Network operators run many 10 Gb/s links over one fibre pair, each on its own colour of light. They need a pluggable optical transceiver for one such channel, 1535.82 nm, that reaches over 80 km of single-mode fibre and fits the standard XFP cage of their routers. A technician at a live rack must be able to swap it from the aisle by hand, without tools, once the fibre cable is unplugged. It must click in by itself, stay in when something tugs at it, and let no radio noise out at the front.

We solder boards, align fibre optics, assemble and test. Outside we buy machined, stamped, cast, sintered, extruded and moulded parts, plating, springs, rubber goods, labels and bare boards.

| Subject | Target or limit (mm) |
|---|---|
| Volume | 50,000 a year |
| Housing, latch and seals | 5 US dollars a set, tooling included |
| Mass | 45 g at most |
| Body | 78 ±0.2 long, 18.35 ±0.2 wide, 8.5 ±0.1 high; top 1.65 lower over the last 6.9, except 1 at each side |
| Front, outside the cage | 9 long, 15 high at most |
| Host connector | 30 contacts, pitch 0.8; card 1.0 ±0.1 thick, 13.2 wide, ending 5 inside the rear, underside 2.25 above the body's |
| Cage tabs | one a side, tips 27.1 behind the front and 0.8 inside the body's side |
| Fibre plugs | duplex LC: bays 4.65 to 4.75 square, 6.25 ±0.05 apart; fibre stub 9.9 ±0.1 behind the catch |
| Latched hold | 90 N |
| Insertion, extraction | 40 N, 30 N at most |
| Release | starts at 1 N or more, needs 10 N at most, bears 20 N when open, returns by itself |
| Heat | 3.5 W at most; case 0 to 70 °C; cage's heat sink on top |
| Ground | signal ground isolated from the case |

The designer's answer:

Places are in mm from the middle of the nose's lower front edge: x across, y rearward, z up.

### What the cage, cable and hand demand

1. **Loads.** A 90 N tug puts 45 N on each cage tab. Extraction puts 15 N on each side of the latch. Each LC plug presses its ferrule rearward with about 5 N, so the optics' seat carries 10 N.

2. **Optics are bought sealed.** A laser drifts about 0.1 nm per degree. Over 70 degrees that is 7 nm, many times the usual 0.8 nm between channels, so the transmitter is a cooled one. The fibre loses about 80 × 0.25 = 20 dB, so the receiver has an avalanche photodiode.

### One casting holds the fibre dimensions

3. **The housing splits low, at z 4.2, the board's underside.** A split at the port axis, z 6.2, would be easier to core, but the bays' 0.1 mm size band would then have to absorb the mismatch of two castings. Here the shell holds the bays, the catches and the rib behind the optics. Only the last 4.8 mm of the bay floors lies in the cover.

4. **Shell, cover and latch are nickel-plated zinc die castings.** Milling the bays, grooves and pedestals would overrun the cost aim at 50,000 a year. Folded sheet gives no solid latch shoulders or pedestals for heat. Cast aluminium is lighter, but zinc suits thin walls and small draft better. A solid zinc body would weigh 78 × 18.35 × 8.5 × 0.0066 = 80 g, so it is hollow: the roof is 0.85 thick and the cover's floor 0.7.

5. **The bays taper by only 0.2 degrees a side.** Behind the flared mouth they measure 4.76 to 4.67, less about 0.01 for plating. At 1 degree they would lose 0.44 over their 12.5 mm. Lips at y 4 are the catches, and a 6.4 mm window behind them lets the plug's latch rise.

6. **The optics are clamped.** Glue would make a failed transmitter cost the whole module. A 0.5 mm stainless retainer sits between the optics' flanges and the rib at y 16.2. The stub lies at 16.2 − 0.5 − 1.0 − 0.8 = 13.9, which is 9.9 behind the catch.

### Letting go of two tabs with one finger

7. **A bail draws two sliders forward.** A bail on a fixed pivot would need a crank and a second pin on each side. This bail hangs on one cast pin a side in the sliders' eyes, and a cam at the end of each arm pushes off the cover. The cam reaches 1.0 behind the pin when upright and 3.35 at 90 degrees; less 0.05 for the slope of the cover's cheek, that gives a 2.3 mm stroke. The open bail lies in front of the ports, so the cable must come out first.

8. **Shoulders hold, tails release.** The tabs bear on shoulders above and below each slider's 1.5 mm tail. The shell's and the cover's shoulders lie within 0.03 of each other, so casting tolerances may leave the cover's to take the load alone: 45 / (0.45 × 1.17) = 85 MPa in bearing. Its share then reaches the shell through three screws, 30 N each. After 2.3 mm the tail's full height lies 0.8 ahead of the shoulder and has lifted the tab.

9. **One spring a side returns the latch and holds the bail shut.** Stainless wire of 0.32, 2 across, with 18 active coils gives 1.08 N/mm. Pressed from 12.6 to 10.2 it gives 2.6 N, and 5 N at full stroke. The cam's toe bears about 2.35 below the pin and the finger 7.65 above it, so the bail tips about its toe at 5.2 × 2.35 / (2.35 + 7.65) = 1.2 N. No separate detent is needed.

10. **The pull ends in the cover.** The sliders' rails meet the ends of the cover's grooves after 2.5 mm: 15 / (0.65 × 0.6) = 38 MPa. With 20 N on the open bail, the stop bears about 1.7 behind the pin and takes 20 × 7.65 / 1.7 = 90 N. Each 1.7 mm pin then carries 55 N at 0.68 from its root, or 78 MPa.

### Heat out, noise in, grounds apart

11. **Heat goes up through soft pads.** The driver's 0.55 W crosses a fitted pad of 4 × 4 × 1.2 at 6 W/mK: about 7 degrees. Cast pedestals bring the shell down to each chip, so the pads stay thin.

12. **The laser floats between two pads.** Its package is at signal ground and stands about 0.35 clear of the case. Bought barrels with a ceramic ring keep the ports isolated as well.

13. **Conductive silicone closes the gaps.** The port gasket is squeezed from 1.25 to 1.0, and a 0.6 cord on each side sits in a groove 0.48 deep. Both are squeezed 20%.

14. **The board takes the plugging force on its notches.** It lies on the cover's ledges, keyed round two screw bosses. Four cast ribs overlap it by 0.04 and crush as the screws close. A board at the 0.9 limit stays 0.06 clear of them, so they must grow by more than that. Its rear edge is the 1.0 mm card.

### Making

- Shell: die cast, with one slide for both bays, the ramps and lips; grooves open toward the seam.
- Cover: die cast without undercuts, with cast countersinks and gasket grooves.
- Bail: die cast, parted through the pins, with a slide for the two direction marks.
- Sliders: die cast, 0.65 thick at the web, with play for plating.
- Springs: coiled with closed ends. Retainer: stamped, with webs wider than its thickness.
- Port and seam gaskets: transfer moulded. Pads and label: blanked on steel-rule dies, with rounded corners.
- Board: six-layer FR4, made and soldered in panels.
- Bought: optics with flex tails, chips, and three M1.6 thread-forming countersunk screws.

### Assembly, shell upside down

1. Lay three chip pads and one laser pad in the shell.
2. Solder the chips and flex tails to the board, and the optics to the tails. Add the port gasket and retainer.
3. Press this unit in by the retainer's foot; the funnelled seat squeezes the gasket.
4. Lay the second laser pad.
5. Grease pins and cams, hook the sliders on the bail, lower them in 6.7 mm ahead of their place and push them back.
6. Insert the springs.
7. Lay the cords in the cover, fit it and drive the screws.
8. Turn over, tune, test and label.

### Check against the brief

- **Volume:** met by processes that all suit 50,000 a year.
- **Cost:** not costed; quotes must be set against the 5 US dollars, tooling included. Castings with no machining, one pin a side and three screws serve it.
- **Mass:** met on estimate, about 40 g; to be weighed.
- **Body:** met, 78 × 18.35 × 8.55 over the label; the rear step is 1.65 × 6.9 between edges 0.8 wide.
- **Front:** met, 9 long and 13 high.
- **Host connector:** met: 1.0 thick, 13.2 wide, 5 inside the rear, 2.25 above the underside. Thirty contacts at 0.8 take 14 × 0.8 = 11.2 on each face.
- **Cage tabs:** met, shoulders at 27.10 to 27.13, hollow 0.825 deep; a slider lying out by its 0.08 play is pushed back by the tab.
- **Fibre plugs:** pitch 6.25 and stub 9.9 are met as drawn; the stub's tolerances must still be added up against ±0.1. The bays' size isn't shown: they come within 0.01 of their upper limit near the mouth and about as near the lower at the end, so every die needs gauging, and the bays need sizing if castings scatter by more.
- **Latched hold:** met: 90 N gives at worst 85 MPa in bearing, and die-cast zinc yields at about 210 MPa.
- **Insertion:** to be tested; a 30 degree ramp lifts the module over the cage's lip.
- **Extraction:** to be tested. At the 2.5 mm stop, with a slider at the inner end of its play, the tail's end chamfer falls about 0.05 short of the shoulder's. The tab may snag there, so the tail must grow by at least 0.1 before tools are cut.
- **Release:** met at the start, 1.2 N against 1, and for 20 N when open: the pins' 78 MPa roughly doubles at the root fillet, to 155 of the zinc's 210. The 10 N isn't shown: springs and friction take under 3 N, but the force that lifts the cage's tabs must be added. Return is to be tested: it needs greased cams and pins, with friction under 0.25.
- **Heat:** to be tested at 70 °C and full power. The drawn parts take 1 + 0.15 + 0.55 + 0.3 + 0.35 = 2.35 W; the circuits not drawn must keep within the other 1.15 W. The label lies in the heat path and costs about 1.4 degrees.
- **Isolated ground:** met for the optics as drawn. The board's copper is not drawn, and must stay clear of the case.
- **Radio noise:** to be tested.
- **80 km reach and wavelength:** to be tested on each module. The photodiode's bias supply and the cooler's control are not drawn.

design.py (build123d, millimetres) builds the pieces and their assembly, and ends with product, the parts list, where each made piece names the folder of its shop programs. Its other words: bodies: what moves as one, the first standing still; joins: how the copies of a body hold; joints: a tree, each at 0 in the pose drawn; holds_by: the pair that keeps a setting, or hand, or load; flexible: thin and springy; stops: copies that meet at the end of a range; followers: pushed along until they touch; springs: their two ends; order: each copy with the way it comes from, and how far; show: about six seconds of the product at work; stands: false if it is held, hung or bolted down; mounted: what a wall, door or bench holds; part_of: the larger machine; yearly: how many are made in a year; spec: the ratings, loads, sizes and flows of such a product; tools: tool points with their payload.

FILE: design.py
"""10 Gb/s DWDM XFP transceiver. All castings are drawn from the middle of the nose's lower front edge."""
from math import radians, tan

from build123d import *


# XFP module outline, INF-8077i
LENGTH, HALF, HEIGHT = 78, 18.35 / 2, 13
BELLY, TOP, NOSE = 1.95, 10.45, 9
STEP, STEP_Z, WALL = LENGTH - 6.9, 8.8, 1
EAR_W, EAR_R, EAR_EDGE = 0.8, 0.8, 0.3
SHOULDER, LEAD = 27.1, 0.35  # where the cage's tabs bear, and the chamfer that a lifted tab rides over
SEAM, SKIRT, COVER_END, COVER_RAMP = 4.2, 3.25, 65.6, 2.25
ROOF, FLOOR, ROOM_HALF, HOOD, INSIDE_R = 9.6, 2.65, 7.75, 7.9, 0.35
PARTING, DRAFT, CORE_DRAFT, BAY_DRAFT, EDGE, PLAY, END_PLAY = 8.7, 1, 2, 0.2, 0.25, 0.08, 0.3

# Nose: LC duplex receptacle, IEC 61754-20
NOSE_HALF, NOSE_TOP, PLATE = 6.9, 11.4, 1
PORT, AXIS, BAY, KEYWAY, LATCH_SLOT = 6.25 / 2, 6.2, 4.76, 3.7, 2.8  # plated, a bay is 4.65 to 4.75 square all along
LEDGE, RAMP, RAMP_R, CATCH, SILL = 9.3, (0.4, 2.85), 3, 4, 8.1
FOOT_LIP, TOP_LIP, LIP_R = (8.6, 9.22), (10.78, NOSE_TOP), 0.3
LIP_FRONT, LIP_OUT = 2.45, 6.2
PORTS, BAY_FLOOR = [(-PORT, 0), (PORT, 0)], AXIS - BAY / 2
FLARE, FLARE_TOP, FLARE_DEPTH = 5.75, 5.1, 1
STUB, BARREL_TIP, BARREL, FERRULE = CATCH + 9.9, 9.9, 2.9, 1.25
EAR_WINDOW, LATCH_WINDOW, KEY_ROOF, BAY_END = 7.5, 10.4, 9.85, 12.9

# Optics and their seat
BULKHEAD, RIB, SEAT_HALF = (BAY_END, 13.7), (16.2, 17), 5.5
FLANGE, FLANGE_D, NECK_END = (14.7, 15.7), 4, 17.7
LASER, LASER_W, LASER_H, RECEIVER_END = (21, 28), 5.4, 5.2, 24
ISOLATION = 0.37  # the packages are the circuit's ground, and stand clear of the case
GASKET_T, BEAD, SEAT_FLOOR, FLEX_T = 1.25, 0.25, 3.7, 0.12
RETAINER_HALF, RETAINER_H, RETAINER_T, RETAINER_R = SEAT_HALF - 0.12, 4, 0.5, 0.3

# Seam gasket in the cover's groove, squeezed 20%, and the rooms inside it; places are (x, y)
CORD, GROOVE_W, GROOVE_DEPTH = 0.6, 0.68, 0.48
CORD_PATH = [(6, 17), (6, 19.7), (6.9, 20.6), (6.9, 30.95), (8.22, 32.27), (8.22, 64)]
SHELL_ROOM = [(5.7, RIB[1]), (5.7, 20), (6.4, 20.7), (6.4, 31.3), (ROOM_HALF, 32.65)]
COVER_ROOM = [(4.6, RIB[1]), (4.6, 19.7), (6, 21.1), (6, 31.6), (7, 32.6)]

# Latch: the end of each bail arm is a cam, which bears on the cover's cheek and draws the slider forward; places are (y, z)
ARM_IN, ARM_W, BAR_Z, BOSS_FRONT = 8.33, 2.9, 12.05, 2.7
BAR, BAR_GAP, BAR_BULGE = (2.4, 5), 6.3, 0.45
KEEL, KEEL_Z, KEEL_TOP = (3.15, 6.4), 11.55, 12.3
MARK, MARK_W = (3.3, 4.5), 2.1
SLIDER_IN, SLIDER_OUT, SLIDER_FOOT, SLIDER_R = 7, 8.2, 3.15, 1.6
PIVOT, PIVOT_D, SWING_R = (1.9, 4.85), 1.7, 3.8
CAM_AT, CAM_R, TOE_R, HEEL_R = (0.8, 4.45), 2.95, 0.3, 0.7  # steep at the toe, to hold the bail shut, and still rising at full swing
CHEEK, CHEEK_IN = ((ARM_W + 0.06, SEAM), (ARM_W - 0.06, PLATE)), 8.45
ENTRY = KEEL[1] + 0.3  # the latch goes in from below this far ahead of its place
SWING, STROKE, OVERTRAVEL = 90, round(sum(PIVOT) - CAM_AT[1] + CAM_R - CHEEK[0][0], 1), 0.2
WEB, SKIN, RAIL_Z, HOLLOW = (7.7, 8.35), 8.45, (3.6, 9.3), 19.2
TAIL_X, TAIL_H, TAIL_RAMP, TAIL_END = HALF - 0.15, 1.5, (SHOULDER + 0.2, SHOULDER + 1.5), SHOULDER + STROKE + 0.5
SPRING_D, SPRING_WIRE, SPRING_AT, SPRING_L, SPRING_FREE = 2, 0.32, (7.4, 8.25, 5.25), 10.2, 12.6  # about 2.6 N each, 5 N at full swing
SPRING_COILS, SPRING_END, LUG, RELIEF = 18, SPRING_AT[1] + SPRING_L, 7.5, 7.35

# Board, with the XFP card edge of 30 contacts
BOARD, BOARD_HALF, BOARD_T, TONGUE, CARD_HALF = (30.8, 73), 7.4, 1, 64, 6.6
BOARD_FRONT = [(6.25, BOARD[0]), (6.25, 31.6), (BOARD_HALF, 32.75)]
POSTS, CRUSH_SPAN = ((30.6, 34.6), (62.1, 65.3)), 5.2
FINGER_PITCH, BEVEL = 0.8, 0.3
DECK, REAR_WALL, FLEX_END = SEAM + BOARD_T, COVER_END - WALL, 33
CHIP, CHIP_H, LASER_PAD = 4, 0.9, (5, 6.5)
CHIP_PAD_T, LASER_PAD_T, SQUEEZED, PAD_R, PAD_RIM = 1.5, 1, 0.8, 0.5, 0.4  # a fitted pad keeps SQUEEZED of its thickness
DRIVER_AT, TX_RETIMER_AT, RX_RETIMER_AT = (-PORT, 39.5), (-PORT, 55.5), (PORT, 39.5)
CHIPS = [DRIVER_AT, TX_RETIMER_AT, RX_RETIMER_AT]

# Thread-forming M1.6 screws with the countersunk head of JCIS 10-70
SCREW, PILOT, HEAD, BOSS, SUNK = 1.6, 1.48, 2.8, 3.2, 0.1
NOSE_SCREW, NOSE_SCREW_L = (0, 2.4), 3
SIDE_SCREWS, SIDE_SCREW_L = [(-7.1, 47.8), (7.1, 47.8)], 5.5

LABEL, LABEL_W, LABEL_T, LABEL_R = (16.5, 63.8), 17.6, 0.05, 1.2
CUT, LEAN = Mode.SUBTRACT, tan(radians(DRAFT))


def mid(span):
    return sum(span) / 2


def about(centre, size):
    return centre - size / 2, centre + size / 2


def both(half):
    return -half, half


def pull(sketch, amount, angle, mode=Mode.ADD):
    """Extrudes a sketch along its normal, with its sides drafted inward by angle."""
    for face in sketch.faces():
        solid = Solid.extrude(face, face.normal_at() * amount)
        sides = [f for f in solid.faces() if abs(f.normal_at().dot(face.normal_at())) < 0.5]
        add(solid.draft(sides, Plane(face), angle) if angle else solid, mode=mode)


def block(x, y, z, draft=0, r=0, pair=False, mode=Mode.ADD):
    """A rectangle over the spans x and y, drawn from z[0] to z[1] and narrowing that way; pair adds its mirror image."""
    way = 1 if z[1] > z[0] else -1
    with BuildSketch(Plane((0, 0, z[0]), (1, 0, 0), (0, 0, way))) as plan:
        with Locations([(side * mid(x), way * mid(y)) for side in ((1, -1) if pair else (1,))]):
            Rectangle(x[1] - x[0], y[1] - y[0])
        if r:
            fillet(plan.vertices(), r)
    pull(plan.sketch, abs(z[1] - z[0]), draft, mode)


def across(y):
    """The plane across the module at y, with x and z as its axes; a negative amount extrudes rearward."""
    return Plane.XZ.offset(-y)


def symmetric(points):
    return points + [(-x, y) for x, y in reversed(points)]


def flank(widest, low, high):
    """An outer wall of the shell, drafted both ways from the parting."""
    return [(widest - LEAN * abs(z - PARTING), z) for z in (low, PARTING, high)]


def edges_in(part, x, y, z):
    """The edges whose middle lies within these spans."""
    return [e for e in part.edges() if all(low < v < high for v, (low, high) in zip(e.center(), (x, y, z)))]


def body_half(z):
    """The body from the parting up or down to z, rounded along its sides and at its rear."""
    with BuildPart() as half:
        block(both(HALF), (0, LENGTH), (PARTING, z), DRAFT)
        fillet(edges_in(half, both(1), about(LENGTH, 1), about(z, 1)), EAR_R)
        fillet(edges_in(half, both(HALF), (1, STEP), about(z, 1)), EAR_EDGE)
    return half.part


def lips(gap, outer, y, z):
    """A bar across each of the nose's three ribs, rounded but for its square rear; gap is left open over each bay."""
    with BuildPart() as bars:
        block(both(PORT - gap / 2), y, z)
        block((PORT + gap / 2, outer), y, z, pair=True)
        fillet(bars.edges() - bars.edges().group_by(Axis.Y)[-1], LIP_R)
    return bars.part


def bay_cores():
    """The room of both LC plugs: square and keyway, flared mouth, and the channel that leads their ears under the catches."""
    with BuildPart() as cores:
        with BuildSketch(Plane((0, RAMP[0], 0), (-1, 0, 0), (0, 1, 0)), mode=Mode.PRIVATE) as mouth:
            with Locations(PORTS), Locations((0, AXIS)):
                RectangleRounded(BAY, BAY, 0.2)
                Rectangle(KEYWAY, LEDGE - AXIS, align=(Align.CENTER, Align.MIN))
            with Locations(PORTS), Locations((0, mid((LEDGE, KEY_ROOF)))):
                Rectangle(BAY, KEY_ROOF - LEDGE)
            fillet([v for v in mouth.vertices() if abs(abs(abs(v.X) - PORT) - KEYWAY / 2) < 0.01], LIP_R)
        pull(mouth.sketch, BAY_END - RAMP[0], BAY_DRAFT)
        with BuildSketch(across(RAMP[0]), mode=Mode.PRIVATE) as front:
            with Locations(PORTS), Locations((0, AXIS + 1)):
                Rectangle(BAY, BAY + 1)
        pull(front.sketch, RAMP[0], -BAY_DRAFT)
        for x in both(PORT):
            for y, width, floor in ((0, FLARE, BAY_FLOOR - 0.08), (FLARE_DEPTH, BAY - 0.1, BAY_FLOOR + 0.08)):
                with BuildSketch(across(y)), Locations((x, mid((floor, FLARE_TOP)))):
                    Rectangle(width, FLARE_TOP - floor)
            loft(ruled=True)
    return cores.part


def laser_seat(wall, side):
    """The rim of the thermal pad above (side 1) or below (-1) the laser, which floats between the two."""
    seat = AXIS + side * (LASER_H / 2 + SQUEEZED * LASER_PAD_T)
    rim = seat - side * PAD_RIM
    block(about(-PORT, LASER_PAD[0] + 1.8), about(mid(LASER), LASER_PAD[1] + 1.5), (wall, rim), CORE_DRAFT, 1)
    block(about(-PORT, LASER_PAD[0] + 0.2), about(mid(LASER), LASER_PAD[1] + 0.2), (rim, seat), CORE_DRAFT, PAD_R, mode=CUT)


def shoulder_leads():
    """Chamfers the latch shoulders, so that a lifted cage tab rides over them."""
    with BuildSketch(Plane.XY.offset(SEAM), mode=Mode.PRIVATE) as corners:
        Polygon((HALF - LEAD, SHOULDER), (HALF + LEAD, SHOULDER), (HALF + LEAD, SHOULDER + 4 * LEAD), align=None)
        mirror(about=Plane.YZ)
    extrude(corners.sketch, PARTING - SEAM, dir=(0, 0, 1), mode=CUT)


def cord_path(z):
    with BuildLine(Plane.XY.offset(z), mode=Mode.PRIVATE) as path:
        FilletPolyline(CORD_PATH, radius=1)
    return path.wire()


def make_shell():
    with BuildPart() as shell:
        # Body, with two rounded ears beside the rear step
        for z in (TOP, SKIRT):
            add(body_half(z))
        with BuildSketch(Plane.YZ):
            Polygon((0, 0), (COVER_END + END_PLAY, 0), (COVER_END + END_PLAY, SEAM), (NOSE, SEAM), (NOSE, HEIGHT), (0, HEIGHT), align=None)
        extrude(amount=HALF + 1, both=True, mode=CUT)
        block(both(HALF - EAR_W), (STEP, LENGTH + 2), (STEP_Z, HEIGHT), -DRAFT, 0.5, mode=CUT)
        for z, r in ((STEP_Z, INSIDE_R), (TOP, EAR_EDGE)):
            fillet(edges_in(shell, both(HALF - EAR_W / 2), (STEP + 1, LENGTH - 1), about(z, 0.02)), r)
        block(both(HALF - WALL), (COVER_END, LENGTH + 2), (SKIRT - 0.1, HOOD), CORE_DRAFT, 0.5, mode=CUT)  # room of the host's connector
        fillet([e for e in shell.edges() if abs(e.center().Z - HOOD) < 0.01 and e.center().Y < LENGTH - 1], INSIDE_R)

        # Nose, with a hollow ramp on each of its three ribs
        with BuildSketch(across(0)) as front:
            Polygon(*symmetric(flank(NOSE_HALF, PLATE, NOSE_TOP)), align=None)
            fillet(front.vertices().group_by(Axis.Y)[0], EDGE)
            fillet(front.vertices().group_by(Axis.Y)[-1], 0.5)
        extrude(amount=-NOSE)
        with BuildSketch(Plane.YZ):
            with BuildLine():
                Polyline((RAMP[1], NOSE_TOP), (RAMP[1], HEIGHT), (0, HEIGHT), (0, mid(FOOT_LIP)), (RAMP[0], mid(FOOT_LIP)), (RAMP[0], LEDGE))
                RadiusArc((RAMP[0], LEDGE), (RAMP[1], NOSE_TOP), -RAMP_R)
            make_face()
            Polygon((NOSE, TOP), (NOSE + 1, TOP), (NOSE + 1, NOSE_TOP), (NOSE + TOP - NOSE_TOP, NOSE_TOP), align=None)
            Polygon((SILL, SEAM), (SILL + LEAN * (PLATE - SEAM), PLATE + INSIDE_R), (SILL - PLATE - INSIDE_R, 0), (NOSE + 1, 0), (NOSE + 1, SEAM), align=None)
        extrude(amount=NOSE_HALF + 1, both=True, mode=CUT)

        # LC bays, open above for the ears and the rising beam of the plugs' latches; a lip at each ramp's foot, and one at its top that is the catch
        add(bay_cores(), mode=CUT)
        for width, y in ((BAY, (0, EAR_WINDOW)), (KEYWAY, (EAR_WINDOW, LATCH_WINDOW))):
            block(about(PORT, width), y, (KEY_ROOF - 0.1, HEIGHT), pair=True, mode=CUT)
        add(lips(KEYWAY + 0.05, NOSE_HALF - 0.05, (0, RAMP[0]), FOOT_LIP))
        add(lips(LATCH_SLOT, LIP_OUT, (LIP_FRONT, CATCH), TOP_LIP))

        # Two cored pockets under the bays
        block((BOSS / 2, NOSE_HALF - 1.1), (WALL, SILL - WALL), (PLATE, BAY_FLOOR - WALL), CORE_DRAFT, 0.5, True, CUT)

        # Slider grooves with a lip over the rail, the upper latch shoulders, and spring pockets behind their lugs
        groove = WEB[0] - 2 * PLAY
        block((groove, HALF + 1), (NOSE - 0.1, SHOULDER + PLAY), (SEAM, PARTING), DRAFT, pair=True, mode=CUT)
        block((groove, HALF + 1), (SHOULDER - 1, TAIL_END + END_PLAY), (SEAM, AXIS + TAIL_H / 2 + PLAY), DRAFT, pair=True, mode=CUT)
        shoulder_leads()
        block((WEB[0] - PLAY, WEB[1] + PLAY), (HOLLOW - ENTRY - 0.1, SHOULDER), (PARTING, RAIL_Z[1] + PLAY), DRAFT, pair=True, mode=CUT)
        x, y, z = SPRING_AT
        block((NOSE_HALF - 0.5, SKIN - PLAY), (LUG, y + 0.1), (PARTING, SEAM), DRAFT, pair=True)
        block((x - SPRING_D / 2 - PLAY, HALF), (y, HOLLOW + END_PLAY), (SEAM, z + SPRING_D / 2 + PLAY), DRAFT, pair=True, mode=CUT)

        # Seat of the optics, funnelled for gasket and retainer and square at the rib, and the room for optics and board
        with BuildSketch(Plane.YZ):
            Polygon((BULKHEAD[1] - 0.3, SEAM), (RIB[0] + 0.2, SEAM), (RIB[0], SEAM + 0.6), (RIB[0], PARTING), (BULKHEAD[1] + 0.03, PARTING), (BULKHEAD[1] - 0.03, SEAM + 0.6), align=None)
        extrude(amount=SEAT_HALF, both=True, mode=CUT)
        with BuildSketch(across(BULKHEAD[0] - 0.1)):
            with Locations(PORTS), Locations((0, AXIS - 2)):
                SlotCenterToCenter(4, BARREL + 2 * PLAY, rotation=90)
        extrude(amount=BULKHEAD[0] - RIB[1] - 0.5, mode=CUT)
        with BuildSketch(Plane.XY.offset(SEAM), mode=Mode.PRIVATE) as room:
            Polygon(*symmetric([*SHELL_ROOM, (ROOM_HALF, REAR_WALL)]), align=None)
            fillet(room.vertices(), 0.6)
        pull(room.sketch, ROOF - SEAM, CORE_DRAFT, CUT)
        block(both(CARD_HALF + 0.25), (REAR_WALL - 1, COVER_END + 1), (SEAM, DECK + 0.25), mode=CUT)

        # Posts over the board, with crush ribs that clamp it beside the screws; pedestals with a rim for each thermal pad, screw bosses
        screw_y = SIDE_SCREWS[0][1]
        for post in (*POSTS, about(screw_y, CRUSH_SPAN + 1.6)):
            block((BOARD_HALF - 0.7, HALF - 0.4), post, (ROOF, DECK + 0.15), CORE_DRAFT, 0.5, True)
        for y in about(screw_y, CRUSH_SPAN):
            block(about(BOARD_HALF - 0.25, 0.4), about(y, 0.5), (DECK + 0.15, DECK - 0.04), 30, pair=True)
        seat, pedestal = DECK + CHIP_H + SQUEEZED * CHIP_PAD_T, CHIP + 1.7
        block(both(PORT + pedestal / 2), about(DRIVER_AT[1], pedestal), (ROOF, seat - PAD_RIM), CORE_DRAFT, 1)
        block(about(-PORT, pedestal), about(TX_RETIMER_AT[1], pedestal), (ROOF, seat - PAD_RIM), CORE_DRAFT, 1)
        for x, y in CHIPS:
            block(about(x, CHIP + 0.2), about(y, CHIP + 0.2), (seat - PAD_RIM, seat), CORE_DRAFT, PAD_R, mode=CUT)
        with BuildSketch(Plane.XY.offset(SEAM)):
            with Locations(SIDE_SCREWS):
                Circle(BOSS / 2)
        extrude(amount=ROOF - SEAM, taper=-CORE_DRAFT)
        fillet([e for e in shell.edges() if abs(e.center().Z - ROOF) < 0.01 and e.center().Y > RIB[1] - 0.1], INSIDE_R)
        laser_seat(ROOF, 1)
        for places, mouth, tip in ((SIDE_SCREWS, SEAM, BELLY + SUNK + SIDE_SCREW_L), ([NOSE_SCREW], PLATE, NOSE_SCREW_L)):
            with BuildSketch(Plane.XY.offset(mouth)), Locations(places):
                Circle(PILOT / 2)
            extrude(amount=tip + 0.55 - mouth, taper=0.6, mode=CUT)
    return shell.part


def make_cover():
    ramp = [(COVER_END - 0.05, SKIRT), (COVER_END - COVER_RAMP, BELLY)]
    with BuildPart() as cover:
        # Tray with a ramp that lifts it into the cage, nose plate, and the cheeks on which the bail's cams bear
        with BuildSketch(across(0)):
            Polygon(*symmetric([(HALF - LEAN * SEAM, 0), (HALF, SEAM)]), align=None)
        extrude(amount=-COVER_END)
        with BuildSketch(Plane.YZ):
            Polygon((-1, PLATE), *CHEEK[::-1], (-1, SEAM), align=None)
            Polygon((NOSE - 0.05, 0), (LENGTH, 0), (COVER_END, SEAM), *ramp, (NOSE, BELLY), align=None)
        extrude(amount=HALF + 1, both=True, mode=CUT)
        fillet(cover.edges().group_by(Axis.Z)[0], EDGE)
        fillet([e for e in cover.edges() if BELLY - 0.01 < e.center().Z < SEAM - 0.1 and e.center().Y > NOSE + 1 and abs(e.center().X) > 1], EDGE)
        block(both(SLIDER_IN + 0.1), (0, SILL + 0.15), (SEAM, PLATE), CORE_DRAFT, mode=CUT)
        block(both(CHEEK_IN), (0, ARM_W + 1), (SEAM, PLATE), CORE_DRAFT, mode=CUT)
        fillet([e for e in cover.edges().filter_by(Axis.X) if abs(e.center().Z - PLATE) < 0.01 and e.center().Y > SILL - 1], INSIDE_R)

        # Bay floors, seat of the optics, saddles and room
        block(about(PORT, BAY - 0.06), (SILL, BAY_END), (SEAM, BAY_FLOOR + 0.03), pair=True, mode=CUT)
        block(both(SEAT_HALF), (BULKHEAD[1] - 0.1, RIB[0] + 0.15), (SEAM, SEAT_FLOOR), 5, mode=CUT)
        for y in ((BULKHEAD[0] + 0.05, BULKHEAD[1]), (RIB[0] + 0.15, RIB[1])):
            block(about(PORT, BARREL - PLAY), y, (SEAT_FLOOR, SEAM + 1), pair=True)
        with BuildSketch(across(BULKHEAD[0])), Locations((-PORT, AXIS), (PORT, AXIS)):
            Circle(BARREL / 2 + PLAY)
        extrude(amount=BULKHEAD[0] - RIB[1], mode=CUT)
        with BuildSketch(Plane.XY.offset(SEAM)) as room:
            Polygon(*symmetric([*COVER_ROOM, (COVER_ROOM[-1][0], REAR_WALL)]), align=None)
            fillet(room.vertices(), 0.5)
        extrude(amount=SEAM - FLOOR, dir=(0, 0, -1), taper=CORE_DRAFT, mode=CUT)
        with BuildSketch(Plane.YZ):
            Polygon(*ramp[::-1], (REAR_WALL, SKIRT + 0.25), (COVER_END - COVER_RAMP - 0.2, FLOOR), align=None)
        extrude(amount=BOARD_HALF, both=True)
        block(both(CARD_HALF - 0.4), (REAR_WALL - 1, COVER_END + 1), (SEAM, SEAM - 0.2), mode=CUT)
        block(about(-PORT, LASER_W + 2 * ISOLATION), (LASER[0] - ISOLATION, LASER[1] + ISOLATION), (SEAM, FLOOR), CORE_DRAFT, 0.7, mode=CUT)
        laser_seat(FLOOR, -1)

        # Lower latch shoulders, grooves that hold the sliders' feet in and end their travel, and those of the seam gaskets
        block((WEB[0], HALF - PLAY), (SHOULDER, TAIL_END), (SEAM, AXIS - TAIL_H / 2 - PLAY), DRAFT, pair=True)
        shoulder_leads()
        block((WEB[0] - PLAY, WEB[1] + PLAY), (HOLLOW - STROKE - OVERTRAVEL, SHOULDER - 0.1), (RAIL_Z[0] - 0.1, SEAM), -CORE_DRAFT, pair=True, mode=CUT)
        with BuildSketch(Plane.XY.offset(SEAM)):
            make_face(cord_path(0).offset_2d(GROOVE_W / 2).edges())
            mirror(about=Plane.YZ)
        extrude(amount=GROOVE_DEPTH, dir=(0, 0, -1), mode=CUT)

        # Screw bosses and countersinks
        with BuildSketch(Plane.XY.offset(FLOOR)):
            with Locations(SIDE_SCREWS):
                Circle(BOSS / 2)
            Rectangle(2 * BOARD_HALF, 2 * LENGTH, mode=Mode.INTERSECT)
        extrude(amount=SEAM - FLOOR, taper=CORE_DRAFT)
        x, y = SIDE_SCREWS[1]
        block((x, CORD_PATH[-1][0]), about(y, SCREW + 0.2), (SEAM, SEAM - GROOVE_DEPTH), pair=True, mode=CUT)
        for x, y, z, sunk in [(*NOSE_SCREW, 0, 0), *((*at, BELLY, SUNK) for at in SIDE_SCREWS)]:
            with Locations(Location((x, y, z), (180, 0, 0))):
                CounterSinkHole(SCREW / 2 + 0.05, HEAD / 2 + sunk, 3, 90)
    return cover.part

def latch_reliefs():
    with BuildPart() as reliefs:
        with BuildSketch(across(BAR[0] - BAR_BULGE - 0.1)):
            with Locations(PORTS), Locations((0, BAR_Z)):
                Trapezoid(LATCH_SLOT + 1, 1.5, 65)
        extrude(amount=3, dir=(0, 1, -0.6))
    return reliefs.part


def marks():
    with BuildPart() as triangles:
        with BuildSketch(Plane.XY.offset(HEIGHT)):
            for x, (tip, base) in ((-PORT, MARK), (PORT, MARK[::-1])):
                Polygon((x, tip), (x - MARK_W / 2, base), (x + MARK_W / 2, base), align=None)
        extrude(amount=0.15, both=True)
    return triangles.part


def make_bail():
    with BuildPart() as bail:
        # Bar, set back between the arms so that the plugs' latches pass
        with BuildSketch(Plane.XY.offset(BAR_Z)) as plan:
            Polygon(*symmetric([(BAR_GAP, BAR[0]), (BAR_GAP, 0), (HALF, 0), (HALF, KEEL[1])]), align=None)
            fillet(plan.vertices().group_by(Axis.Y)[-1], 3)
            fillet([v for v in plan.vertices() if abs(abs(v.X) - BAR_GAP) < 0.01], 1)
            with BuildLine():
                bulge = ThreePointArc((-2.6, BAR[0]), (0, BAR[0] - BAR_BULGE), (2.6, BAR[0]))
                Line(bulge @ 1, bulge @ 0)
            make_face()
        extrude(amount=HEIGHT - BAR_Z)
        fillet(bail.edges().group_by(Axis.Z)[-1], EDGE)
        with BuildSketch(Plane.YZ):
            Polygon((BAR[1], HEIGHT), (KEEL[1], KEEL_TOP), (KEEL[1], HEIGHT), align=None)
        extrude(amount=HALF, both=True, mode=CUT)

        # Arms, each with its cam, a boss under the slider, and the cast pin
        with BuildSketch(Plane.YZ.offset(SLIDER_IN)) as arm:
            with Locations(CAM_AT):
                Circle(CAM_R)
                Rectangle(2 * CAM_R, HEIGHT, align=(Align.CENTER, Align.MIN))
            Rectangle(ARM_W, BAR_Z, align=Align.MIN, mode=Mode.INTERSECT)
            for corner, r in (((0, 0), HEEL_R), ((ARM_W, 0), TOE_R)):
                fillet(arm.vertices().sort_by_distance(corner)[0], r)
        extrude(amount=HALF - SLIDER_IN)
        boss_top = SLIDER_FOOT - PLAY
        with BuildSketch(across(-1)) as window:
            Polygon((0, boss_top), (ARM_IN, boss_top), (ARM_IN, BAR_Z), (0, BAR_Z), align=None)
            fillet(window.vertices().group_by(Axis.X)[-1].sort_by(Axis.Y)[-1], 0.8)
        extrude(amount=-ARM_W - 2, mode=CUT)
        with BuildSketch(Plane.YZ):
            Polygon((0, BOSS_FRONT), (PIVOT[0] / 2, boss_top), (0, boss_top), align=None)
        extrude(amount=ARM_IN, mode=CUT)
        with BuildSketch(Plane.YZ.offset(ARM_IN)), Locations(PIVOT):
            Circle(PIVOT_D / 2)
        extrude(amount=SLIDER_IN + 0.1 - ARM_IN)
        fillet(bail.edges(Select.LAST).filter_by(GeomType.CIRCLE).sort_by(Axis.X)[-1], 0.12)
        mirror(about=Plane.YZ)

        # Keel and gussets that carry the pull of extraction
        with BuildSketch(Plane.YZ):
            Polygon((BAR[0], BAR_Z), (KEEL[0], KEEL_Z), (KEEL[1], KEEL_Z), (KEEL[1], BAR_Z), align=None)
        keel = extrude(amount=HALF, both=True, mode=Mode.PRIVATE)
        with BuildSketch(Plane.YZ.offset(ARM_IN)):
            Polygon((ARM_W, TOP + 0.2), (BAR[1] - 0.4, KEEL_Z), (ARM_W, KEEL_Z + 0.2), align=None)
        gusset = extrude(amount=HALF - ARM_IN, mode=Mode.PRIVATE)
        add((keel + gusset + gusset.mirror(Plane.YZ)) & extrude(plan.sketch, TOP - BAR_Z, dir=(0, 0, 1), mode=Mode.PRIVATE))

        # Reliefs for the plugs' latches, and the marks for light out and light in
        add(latch_reliefs(), mode=CUT)
        add(marks(), mode=CUT)
    return bail.part


def make_right_slider():
    foot, top, flush, back = SEAM + PLAY, PARTING - PLAY, HALF - 0.05, NOSE - END_PLAY
    with BuildPart() as slider:
        # Head, between nose and bail arm, and the cheek behind the arm
        with BuildSketch(Plane.YZ.offset(SLIDER_IN)) as head:
            Polygon((0, SLIDER_FOOT), (PIVOT[0], SLIDER_FOOT), (PIVOT[0], foot), (back, foot), (back, TOP), (0, TOP), align=None)
            fillet(head.vertices().group_by(Axis.X)[0].sort_by(Axis.Y)[-1], SLIDER_R)
        extrude(amount=SLIDER_OUT - SLIDER_IN)
        block((SLIDER_OUT, flush), (ARM_W, back), (foot, TOP))

        # Strip, which passes outside the spring and then steps in to leave a hollow for the cage's tab; its rails and the spring's flange
        with BuildSketch(Plane.XY.offset(foot)):
            Polygon((WEB[0], back), (flush, back), (flush, HOLLOW), (WEB[1], SHOULDER - 2), (WEB[0], SHOULDER - 2), align=None)
        extrude(amount=top - foot)
        block((SLIDER_IN, SKIN), (RELIEF, SPRING_END), (foot, PARTING + PLAY), mode=CUT)
        block(WEB, (HOLLOW, SHOULDER - END_PLAY), RAIL_Z)
        x, _, z = SPRING_AT
        block((x - SPRING_D / 2 + 0.05, WEB[0]), (SPRING_END, HOLLOW), (foot, z + SPRING_D / 2))

        # Tail between the two shoulders: it lifts the tab, and lies under flush with a chamfered end
        with BuildSketch(Plane.XY.offset(AXIS)):
            Polygon((WEB[0], SHOULDER - 1), (WEB[1], SHOULDER - 1), (WEB[1], TAIL_RAMP[0]), (TAIL_X, TAIL_RAMP[1]), (TAIL_X, TAIL_END - 0.5), (TAIL_X - LEAD, TAIL_END), (WEB[0], TAIL_END), align=None)
        extrude(amount=TAIL_H / 2, both=True)

        # Room in which the bail's cam swings, up to its stop, and the eye for the pin
        with BuildSketch(Plane.YZ.offset(SLIDER_IN)):
            with Locations(PIVOT):
                Circle(SWING_R)
                with Locations((0, ARM_W - PIVOT[0])):
                    Rectangle(5, 5, align=(Align.MIN, Align.MAX), mode=Mode.INTERSECT)
        extrude(amount=HALF - SLIDER_IN, mode=CUT)
        with BuildSketch(Plane.YZ.offset(SLIDER_IN)):
            with Locations(PIVOT):
                Circle(PIVOT[1] - SLIDER_FOOT)
        extrude(amount=SLIDER_OUT - SLIDER_IN)
        with Locations(Plane.YZ.offset(SLIDER_OUT)), Locations(PIVOT):
            Hole(PIVOT_D / 2 + PLAY)
    return slider.part


def make_left_slider():
    return mirror(make_right_slider(), Plane.YZ)


def make_spring():
    with BuildPart() as spring:
        with BuildSketch():
            Circle(SPRING_D / 2)
            Circle(SPRING_D / 2 - SPRING_WIRE, mode=CUT)
        extrude(amount=SPRING_L)
    return spring.part


def barrel(mouth, rear):
    """An LC barrel along y, with its flange and neck; rear is the outline behind the neck, as (radius, y).
    A ceramic ring at the neck's end insulates the package, which is the circuit's ground, from barrel and case."""
    r = BARREL / 2
    with BuildSketch() as outline:
        Polygon((0, STUB), (FERRULE / 2, STUB), (FERRULE / 2, BARREL_TIP + 0.6), (mouth / 2, BARREL_TIP), (r - 0.2, BARREL_TIP), (r, BARREL_TIP + 0.4),
                (r, FLANGE[0]), (FLANGE_D / 2, FLANGE[0]), (FLANGE_D / 2, FLANGE[1]), (r, FLANGE[1]), (r, NECK_END), *rear, (0, rear[-1][1]), align=None)
    revolve(outline.sketch, Axis.Y)


def make_transmitter():
    with BuildPart() as transmitter:
        barrel(2, [(2.1, NECK_END), (2.1, LASER[0])])
        block(both(LASER_W / 2), LASER, both(LASER_H / 2), r=0.4)
    return transmitter.part


def make_receiver():
    with BuildPart() as receiver:
        barrel(1.65, [(2.1, NECK_END), (2.1, LASER[0]), (2.35, LASER[0]), (2.35, RECEIVER_END - 1), (2.65, RECEIVER_END - 1), (2.65, RECEIVER_END)])
    return receiver.part


def flex(start, r=1):
    """A flex tail that lies on the back of a package at y = start, and bends onto the board."""
    with BuildPart() as tail:
        with BuildSketch(Plane.YZ) as side:
            Polygon((start, 0), (FLEX_END, 0), (FLEX_END, FLEX_T), (start + FLEX_T, FLEX_T), (start + FLEX_T, 3), (start, 3), align=None)
            corners = side.vertices().sort_by_distance((start, 0, 0))
            fillet(corners[0], r)
            fillet(side.vertices().sort_by_distance((start + FLEX_T, FLEX_T, 0))[0], r - FLEX_T)
        extrude(amount=LASER_W / 2, both=True)
    return tail.part


def make_transmitter_flex():
    return flex(LASER[1])


def make_receiver_flex():
    return flex(RECEIVER_END)


def make_gasket():  # drawn free; the flanges flatten its two beads
    with BuildPart() as gasket:
        with BuildSketch():
            RectangleRounded(2 * SEAT_HALF - 0.3, 2 * (AXIS - SEAT_FLOOR) - 0.2, 0.5)
            with Locations((-PORT, 0), (PORT, 0)):
                Circle(BARREL / 2, mode=CUT)
        extrude(amount=GASKET_T - BEAD)
        with BuildSketch(), Locations(PORTS):
            Circle(FLANGE_D / 2 + 0.05)
            Circle(BARREL / 2, mode=CUT)
        extrude(amount=-BEAD)
    return gasket.part


def make_seam_gasket():  # drawn free; turned over, it fits the other side
    path = cord_path(0)
    with BuildPart() as gasket:
        with BuildSketch(Plane(path @ 0, z_dir=path % 0)):
            Circle(CORD / 2)
        sweep(path=path)
    return gasket.part


def make_retainer():
    with BuildPart() as retainer:
        with BuildSketch() as fork:
            with Locations((0, SEAT_FLOOR - AXIS)):
                Rectangle(2 * RETAINER_HALF, RETAINER_H, align=(Align.CENTER, Align.MIN))
            with Locations((-PORT, 1), (PORT, 1)):
                SlotCenterToCenter(2, BARREL + 0.1, rotation=90, mode=CUT)
            fillet(fork.vertices().group_by(Axis.Y)[0] + fork.vertices().group_by(Axis.Y)[-1], RETAINER_R)
        extrude(amount=RETAINER_T)
    return retainer.part


def board_outline():
    """Notched round the screw bosses, which take the plugging force."""
    with BuildSketch() as outline:
        Polygon(*symmetric([*BOARD_FRONT, (BOARD_HALF, TONGUE - 0.4), (CARD_HALF, TONGUE + 0.4), (CARD_HALF, BOARD[1] - BEVEL), (CARD_HALF - BEVEL, BOARD[1])]), align=None)
        with Locations(SIDE_SCREWS):
            Circle(BOSS / 2 + PLAY, mode=CUT)
    return outline.sketch


def make_board():
    with BuildPart() as board:
        extrude(board_outline(), BOARD_T, dir=(0, 0, 1))
        chamfer(board.edges().filter_by(Axis.X).group_by(Axis.Y)[-1], BEVEL - 0.01)
    return board.part


def slab(width, length, thickness, r):
    with BuildPart() as part:
        block(both(width / 2), both(length / 2), (0, thickness), r=r)
    return part.part


def make_chip():
    return slab(CHIP, CHIP, CHIP_H, 0)


def make_chip_pad():  # drawn free
    return slab(CHIP, CHIP, CHIP_PAD_T, PAD_R)


def make_laser_pad():  # drawn free
    return slab(*LASER_PAD, LASER_PAD_T, PAD_R)


def make_label():
    return slab(LABEL_W, LABEL[1] - LABEL[0], LABEL_T, LABEL_R)


def screw(length):
    """Countersunk, cross recessed; the head's face is at z = 0 and the tip points up."""
    with BuildPart() as part:
        with BuildSketch(Plane.XZ):
            Polygon((0, 0), (HEAD / 2, 0), (SCREW / 2, (HEAD - SCREW) / 2), (SCREW / 2, length - 0.2), (SCREW / 2 - 0.2, length), (0, length), align=None)
        revolve(axis=Axis.Z)
        with BuildSketch():
            Rectangle(1.5, 0.4)
            Rectangle(0.4, 1.5)
        extrude(amount=0.5, mode=CUT)
    return part.part


def make_nose_screw():
    return screw(NOSE_SCREW_L)


def make_side_screw():
    return screw(SIDE_SCREW_L)


if __name__ == "__main__":
    seam_gasket, spring, chip, side_screw = make_seam_gasket(), make_spring(), make_chip(), make_side_screw()
    chip_pad, laser_pad = make_chip_pad(), make_laser_pad()
    assembly = Compound(children=[
        Location() * make_shell(),  # Shell-1
        Location() * make_cover(),  # Cover-1
        Location() * make_bail(),  # Bail-1
        Location() * make_left_slider(),  # Left slider-1
        Location() * make_right_slider(),  # Right slider-1
        *[Location((side * SPRING_AT[0], *SPRING_AT[1:]), (-90, 0, 0)) * spring for side in (-1, 1)],  # Return spring
        Location((-PORT, 0, AXIS)) * make_transmitter(),  # Transmitter-1
        Location((PORT, 0, AXIS)) * make_receiver(),  # Receiver-1
        Location((-PORT, 0, DECK)) * make_transmitter_flex(),  # Transmitter flex-1
        Location((PORT, 0, DECK)) * make_receiver_flex(),  # Receiver flex-1
        Location((0, BULKHEAD[1] + GASKET_T - BEAD, AXIS), (90, 0, 0)) * make_gasket(),  # Port gasket-1
        *[Location((0, 0, SEAM - GROOVE_DEPTH + CORD / 2), (0, turn, 0)) * seam_gasket for turn in (180, 0)],  # Seam gasket
        Location((0, FLANGE[1] + RETAINER_T, AXIS), (90, 0, 0)) * make_retainer(),  # Retainer-1
        Location((0, 0, SEAM)) * make_board(),  # Board-1
        Location((*DRIVER_AT, DECK)) * chip,  # Laser driver-1
        Location((*TX_RETIMER_AT, DECK)) * chip,  # Transmit retimer-1
        Location((*RX_RETIMER_AT, DECK)) * chip,  # Receive retimer-1
        *[Location((*at, DECK + CHIP_H)) * chip_pad for at in CHIPS],  # Chip thermal pad
        *[Location((-PORT, mid(LASER), z)) * laser_pad for z in (AXIS + LASER_H / 2, AXIS - LASER_H / 2 - LASER_PAD_T)],  # Laser thermal pad
        Location((*NOSE_SCREW, 0)) * make_nose_screw(),  # Nose screw-1
        *[Location((*at, BELLY + SUNK)) * side_screw for at in SIDE_SCREWS],  # Side screw
        Location((0, mid(LABEL), TOP)) * make_label(),  # Label-1
    ])

NICKEL = "nickel"
BELOW = {"from": [0, 0, -1], "travel": 15}
PADS = [f"Chip thermal pad-{n}" for n in (1, 2, 3)]
CHIP_COPIES = ["Laser driver-1", "Transmit retimer-1", "Receive retimer-1"]


def forming_screw(length):
    return {"bought": f"thread-forming countersunk screw M1.6x{length}, thread lock", "material": "stainless steel 304", "finish": "stainless steel",
            "threads": [{"male": True, "d": SCREW, "pitch": -0.35, "from": [0, 0, (HEAD - SCREW) / 2], "to": [0, 0, length]}]}  # formed, not cut


product = {
    "name": "10G DWDM XFP optical transceiver",
    "yearly": 50000,
    "part_of": "network router line card",
    "pieces": {
        "Shell": {"folder": "shell", "material": "zinc", "finish": NICKEL},
        "Cover": {"folder": "cover", "material": "zinc", "finish": NICKEL},
        "Bail": {"folder": "bail", "material": "zinc", "finish": NICKEL},
        "Left slider": {"folder": "left_slider", "material": "zinc", "finish": NICKEL},
        "Right slider": {"folder": "right_slider", "material": "zinc", "finish": NICKEL},
        "Return spring": {"folder": "spring", "material": "stainless spring steel 301", "finish": "stainless steel"},
        "Retainer": {"folder": "retainer", "material": "stainless steel 304", "finish": "stainless steel"},
        "Port gasket": {"folder": "gasket", "material": "silicone", "finish": "black rubber"},  # filled with nickel graphite to conduct
        "Seam gasket": {"folder": "seam_gasket", "material": "silicone", "finish": "black rubber"},  # filled with nickel graphite to conduct
        "Chip thermal pad": {"folder": "chip_pad", "material": "silicone", "finish": "#8fa3b8 rubber"},  # soft, ceramic-filled, 6 W/mK
        "Laser thermal pad": {"folder": "laser_pad", "material": "silicone", "finish": "#8fa3b8 rubber"},  # soft, ceramic-filled, 6 W/mK
        "Label": {"folder": "label", "material": "PET", "finish": "white plastic"},
        "Board": {"folder": "board", "material": "FR4", "finish": "green plastic"},
        # Only the barrels are stainless; the sealed packages behind them are Kovar
        "Transmitter": {"bought": "cooled EML TOSA 10 Gb/s 1535.82 nm with ceramic-insulated LC barrel, 1 W", "material": "stainless steel 304", "finish": "stainless steel", "grams": 1.6},
        "Receiver": {"bought": "APD ROSA 10 Gb/s with ceramic-insulated LC barrel, 0.15 W", "material": "stainless steel 304", "finish": "stainless steel", "grams": 0.9},
        "Transmitter flex": {"bought": "polyimide flex tail of the TOSA, 8 ways", "finish": "#c8821e plastic", "flexible": True, "grams": 0.01},
        "Receiver flex": {"bought": "polyimide flex tail of the ROSA, 8 ways", "finish": "#c8821e plastic", "flexible": True, "grams": 0.01},
        "Laser driver": {"bought": "EML driver chip 11.3 Gb/s QFN-24 0.55 W", "finish": "black plastic", "grams": 0.04},
        "Transmit retimer": {"bought": "CDR chip 11.3 Gb/s QFN-24 0.3 W", "finish": "black plastic", "grams": 0.04},
        "Receive retimer": {"bought": "CDR and limiting amplifier chip 11.3 Gb/s QFN-24 0.35 W", "finish": "black plastic", "grams": 0.04},
        "Nose screw": forming_screw(NOSE_SCREW_L),
        "Side screw": forming_screw(SIDE_SCREW_L),
    },
    # The sliders are two loose pieces, which only the bail keeps in step
    "bodies": {"housing": ["Shell-1"], "sliders": ["Left slider-1", "Right slider-1"], "bail": ["Bail-1"]},
    "joins": [
        ["Label-1", "Shell-1", "glue"],
        *[[chip, "Board-1", "solder"] for chip in CHIP_COPIES],
        *[[f"{end} flex-1", other, "solder"] for end in ("Transmitter", "Receiver") for other in (f"{end}-1", "Board-1")],
    ],
    "joints": [
        {"name": "release", "type": "slide", "on": "housing", "moves": "sliders", "at": [0, *PIVOT], "axis": [0, -1, 0], "range": [0, STROKE + OVERTRAVEL]},
        # The springs hold the bail shut, and close it again when it is let go; cams and pins are greased
        {"name": "bail", "type": "hinge", "on": "sliders", "moves": "bail", "at": [0, *PIVOT], "axis": [1, 0, 0], "range": [0, SWING], "holds_by": "hand"},
    ],
    "followers": [{"joint": "release", "between": ["Bail-1", "Cover-1"], "toward": -1}],
    "stops": [{"joint": "bail", "at": at, "between": ["Bail-1", f"{side} slider-1"]} for at in (0, SWING) for side in ("Left", "Right")],
    "springs": [{"copy": f"Return spring-{n}", "from": ["housing", [side * SPRING_AT[0], *SPRING_AT[1:]]],
                 "to": ["sliders", [side * SPRING_AT[0], SPRING_END, SPRING_AT[2]]]} for n, side in ((1, -1), (2, 1))],
    "order": [
        {"put": ["Shell-1"]},
        {"put": [*PADS, "Laser thermal pad-1"], **BELOW},
        {"group": "engine", "steps": [
            {"put": ["Board-1"]},
            {"put": CHIP_COPIES, "from": [0, 0, 1], "travel": 5},
            {"put": ["Transmitter flex-1", "Receiver flex-1"], "from": [0, 0, 1], "travel": 5},
            {"put": ["Transmitter-1", "Receiver-1"], "from": [0, -1, 0], "travel": 10},
            {"put": ["Port gasket-1"], "from": [0, -1, 0], "travel": 8},
            {"put": ["Retainer-1"], **BELOW},
        ]},
        {"put": ["@engine"], **BELOW},  # pressed by the retainer's foot; the seat's funnel squeezes the gasket
        {"put": ["Laser thermal pad-2"], **BELOW},
        {"group": "latch", "steps": [
            {"put": ["Bail-1"]},
            {"put": ["Left slider-1"], "path": [[3, 0, 0], [0, 12, 0]]},
            {"put": ["Right slider-1"], "path": [[-3, 0, 0], [0, 35, 0]]},
        ]},
        {"put": ["@latch"], "path": [[0, -ENTRY, 0], [0, 0, -15]]},
        {"put": ["Return spring-1", "Return spring-2"], **BELOW},
        {"group": "cover", "steps": [{"put": ["Cover-1"]}, {"put": ["Seam gasket-1", "Seam gasket-2"], "from": [0, 0, 1], "travel": 5}]},
        {"put": ["@cover"], **BELOW},
        {"put": ["Nose screw-1", "Side screw-1", "Side screw-2"], **BELOW},
        {"put": ["Label-1"], "from": [0, 0, 1], "travel": 5},
    ],
    "show": [{"move": {"bail": SWING}, "seconds": 2}, {"move": {"bail": SWING}, "seconds": 1}, {"move": {"bail": 0}, "seconds": 2}],
    "stands": False,
    "mounted": ["Shell-1"],  # the host's cage holds shell and cover alike
    "spec": {
        "size": [LENGTH, 2 * HALF, HEIGHT], "grams": 40, "watts": 3.5, "celsius": [0, 70],
        "volts": 3.3,  # and 5 V for the cooler
        "mates": [["Shell-1", "LC adapter"]],  # also the XFP cage and its connector of 30 contacts
        "loads": [{"joint": "bail", "newtons": 20}],  # a finger against the stop; the open bail also takes the 30 N of extraction
        "swap": {"pull": [0, -1, 0], "grip": "Bail-1", "release": "bail", "tools": False},
    },
}
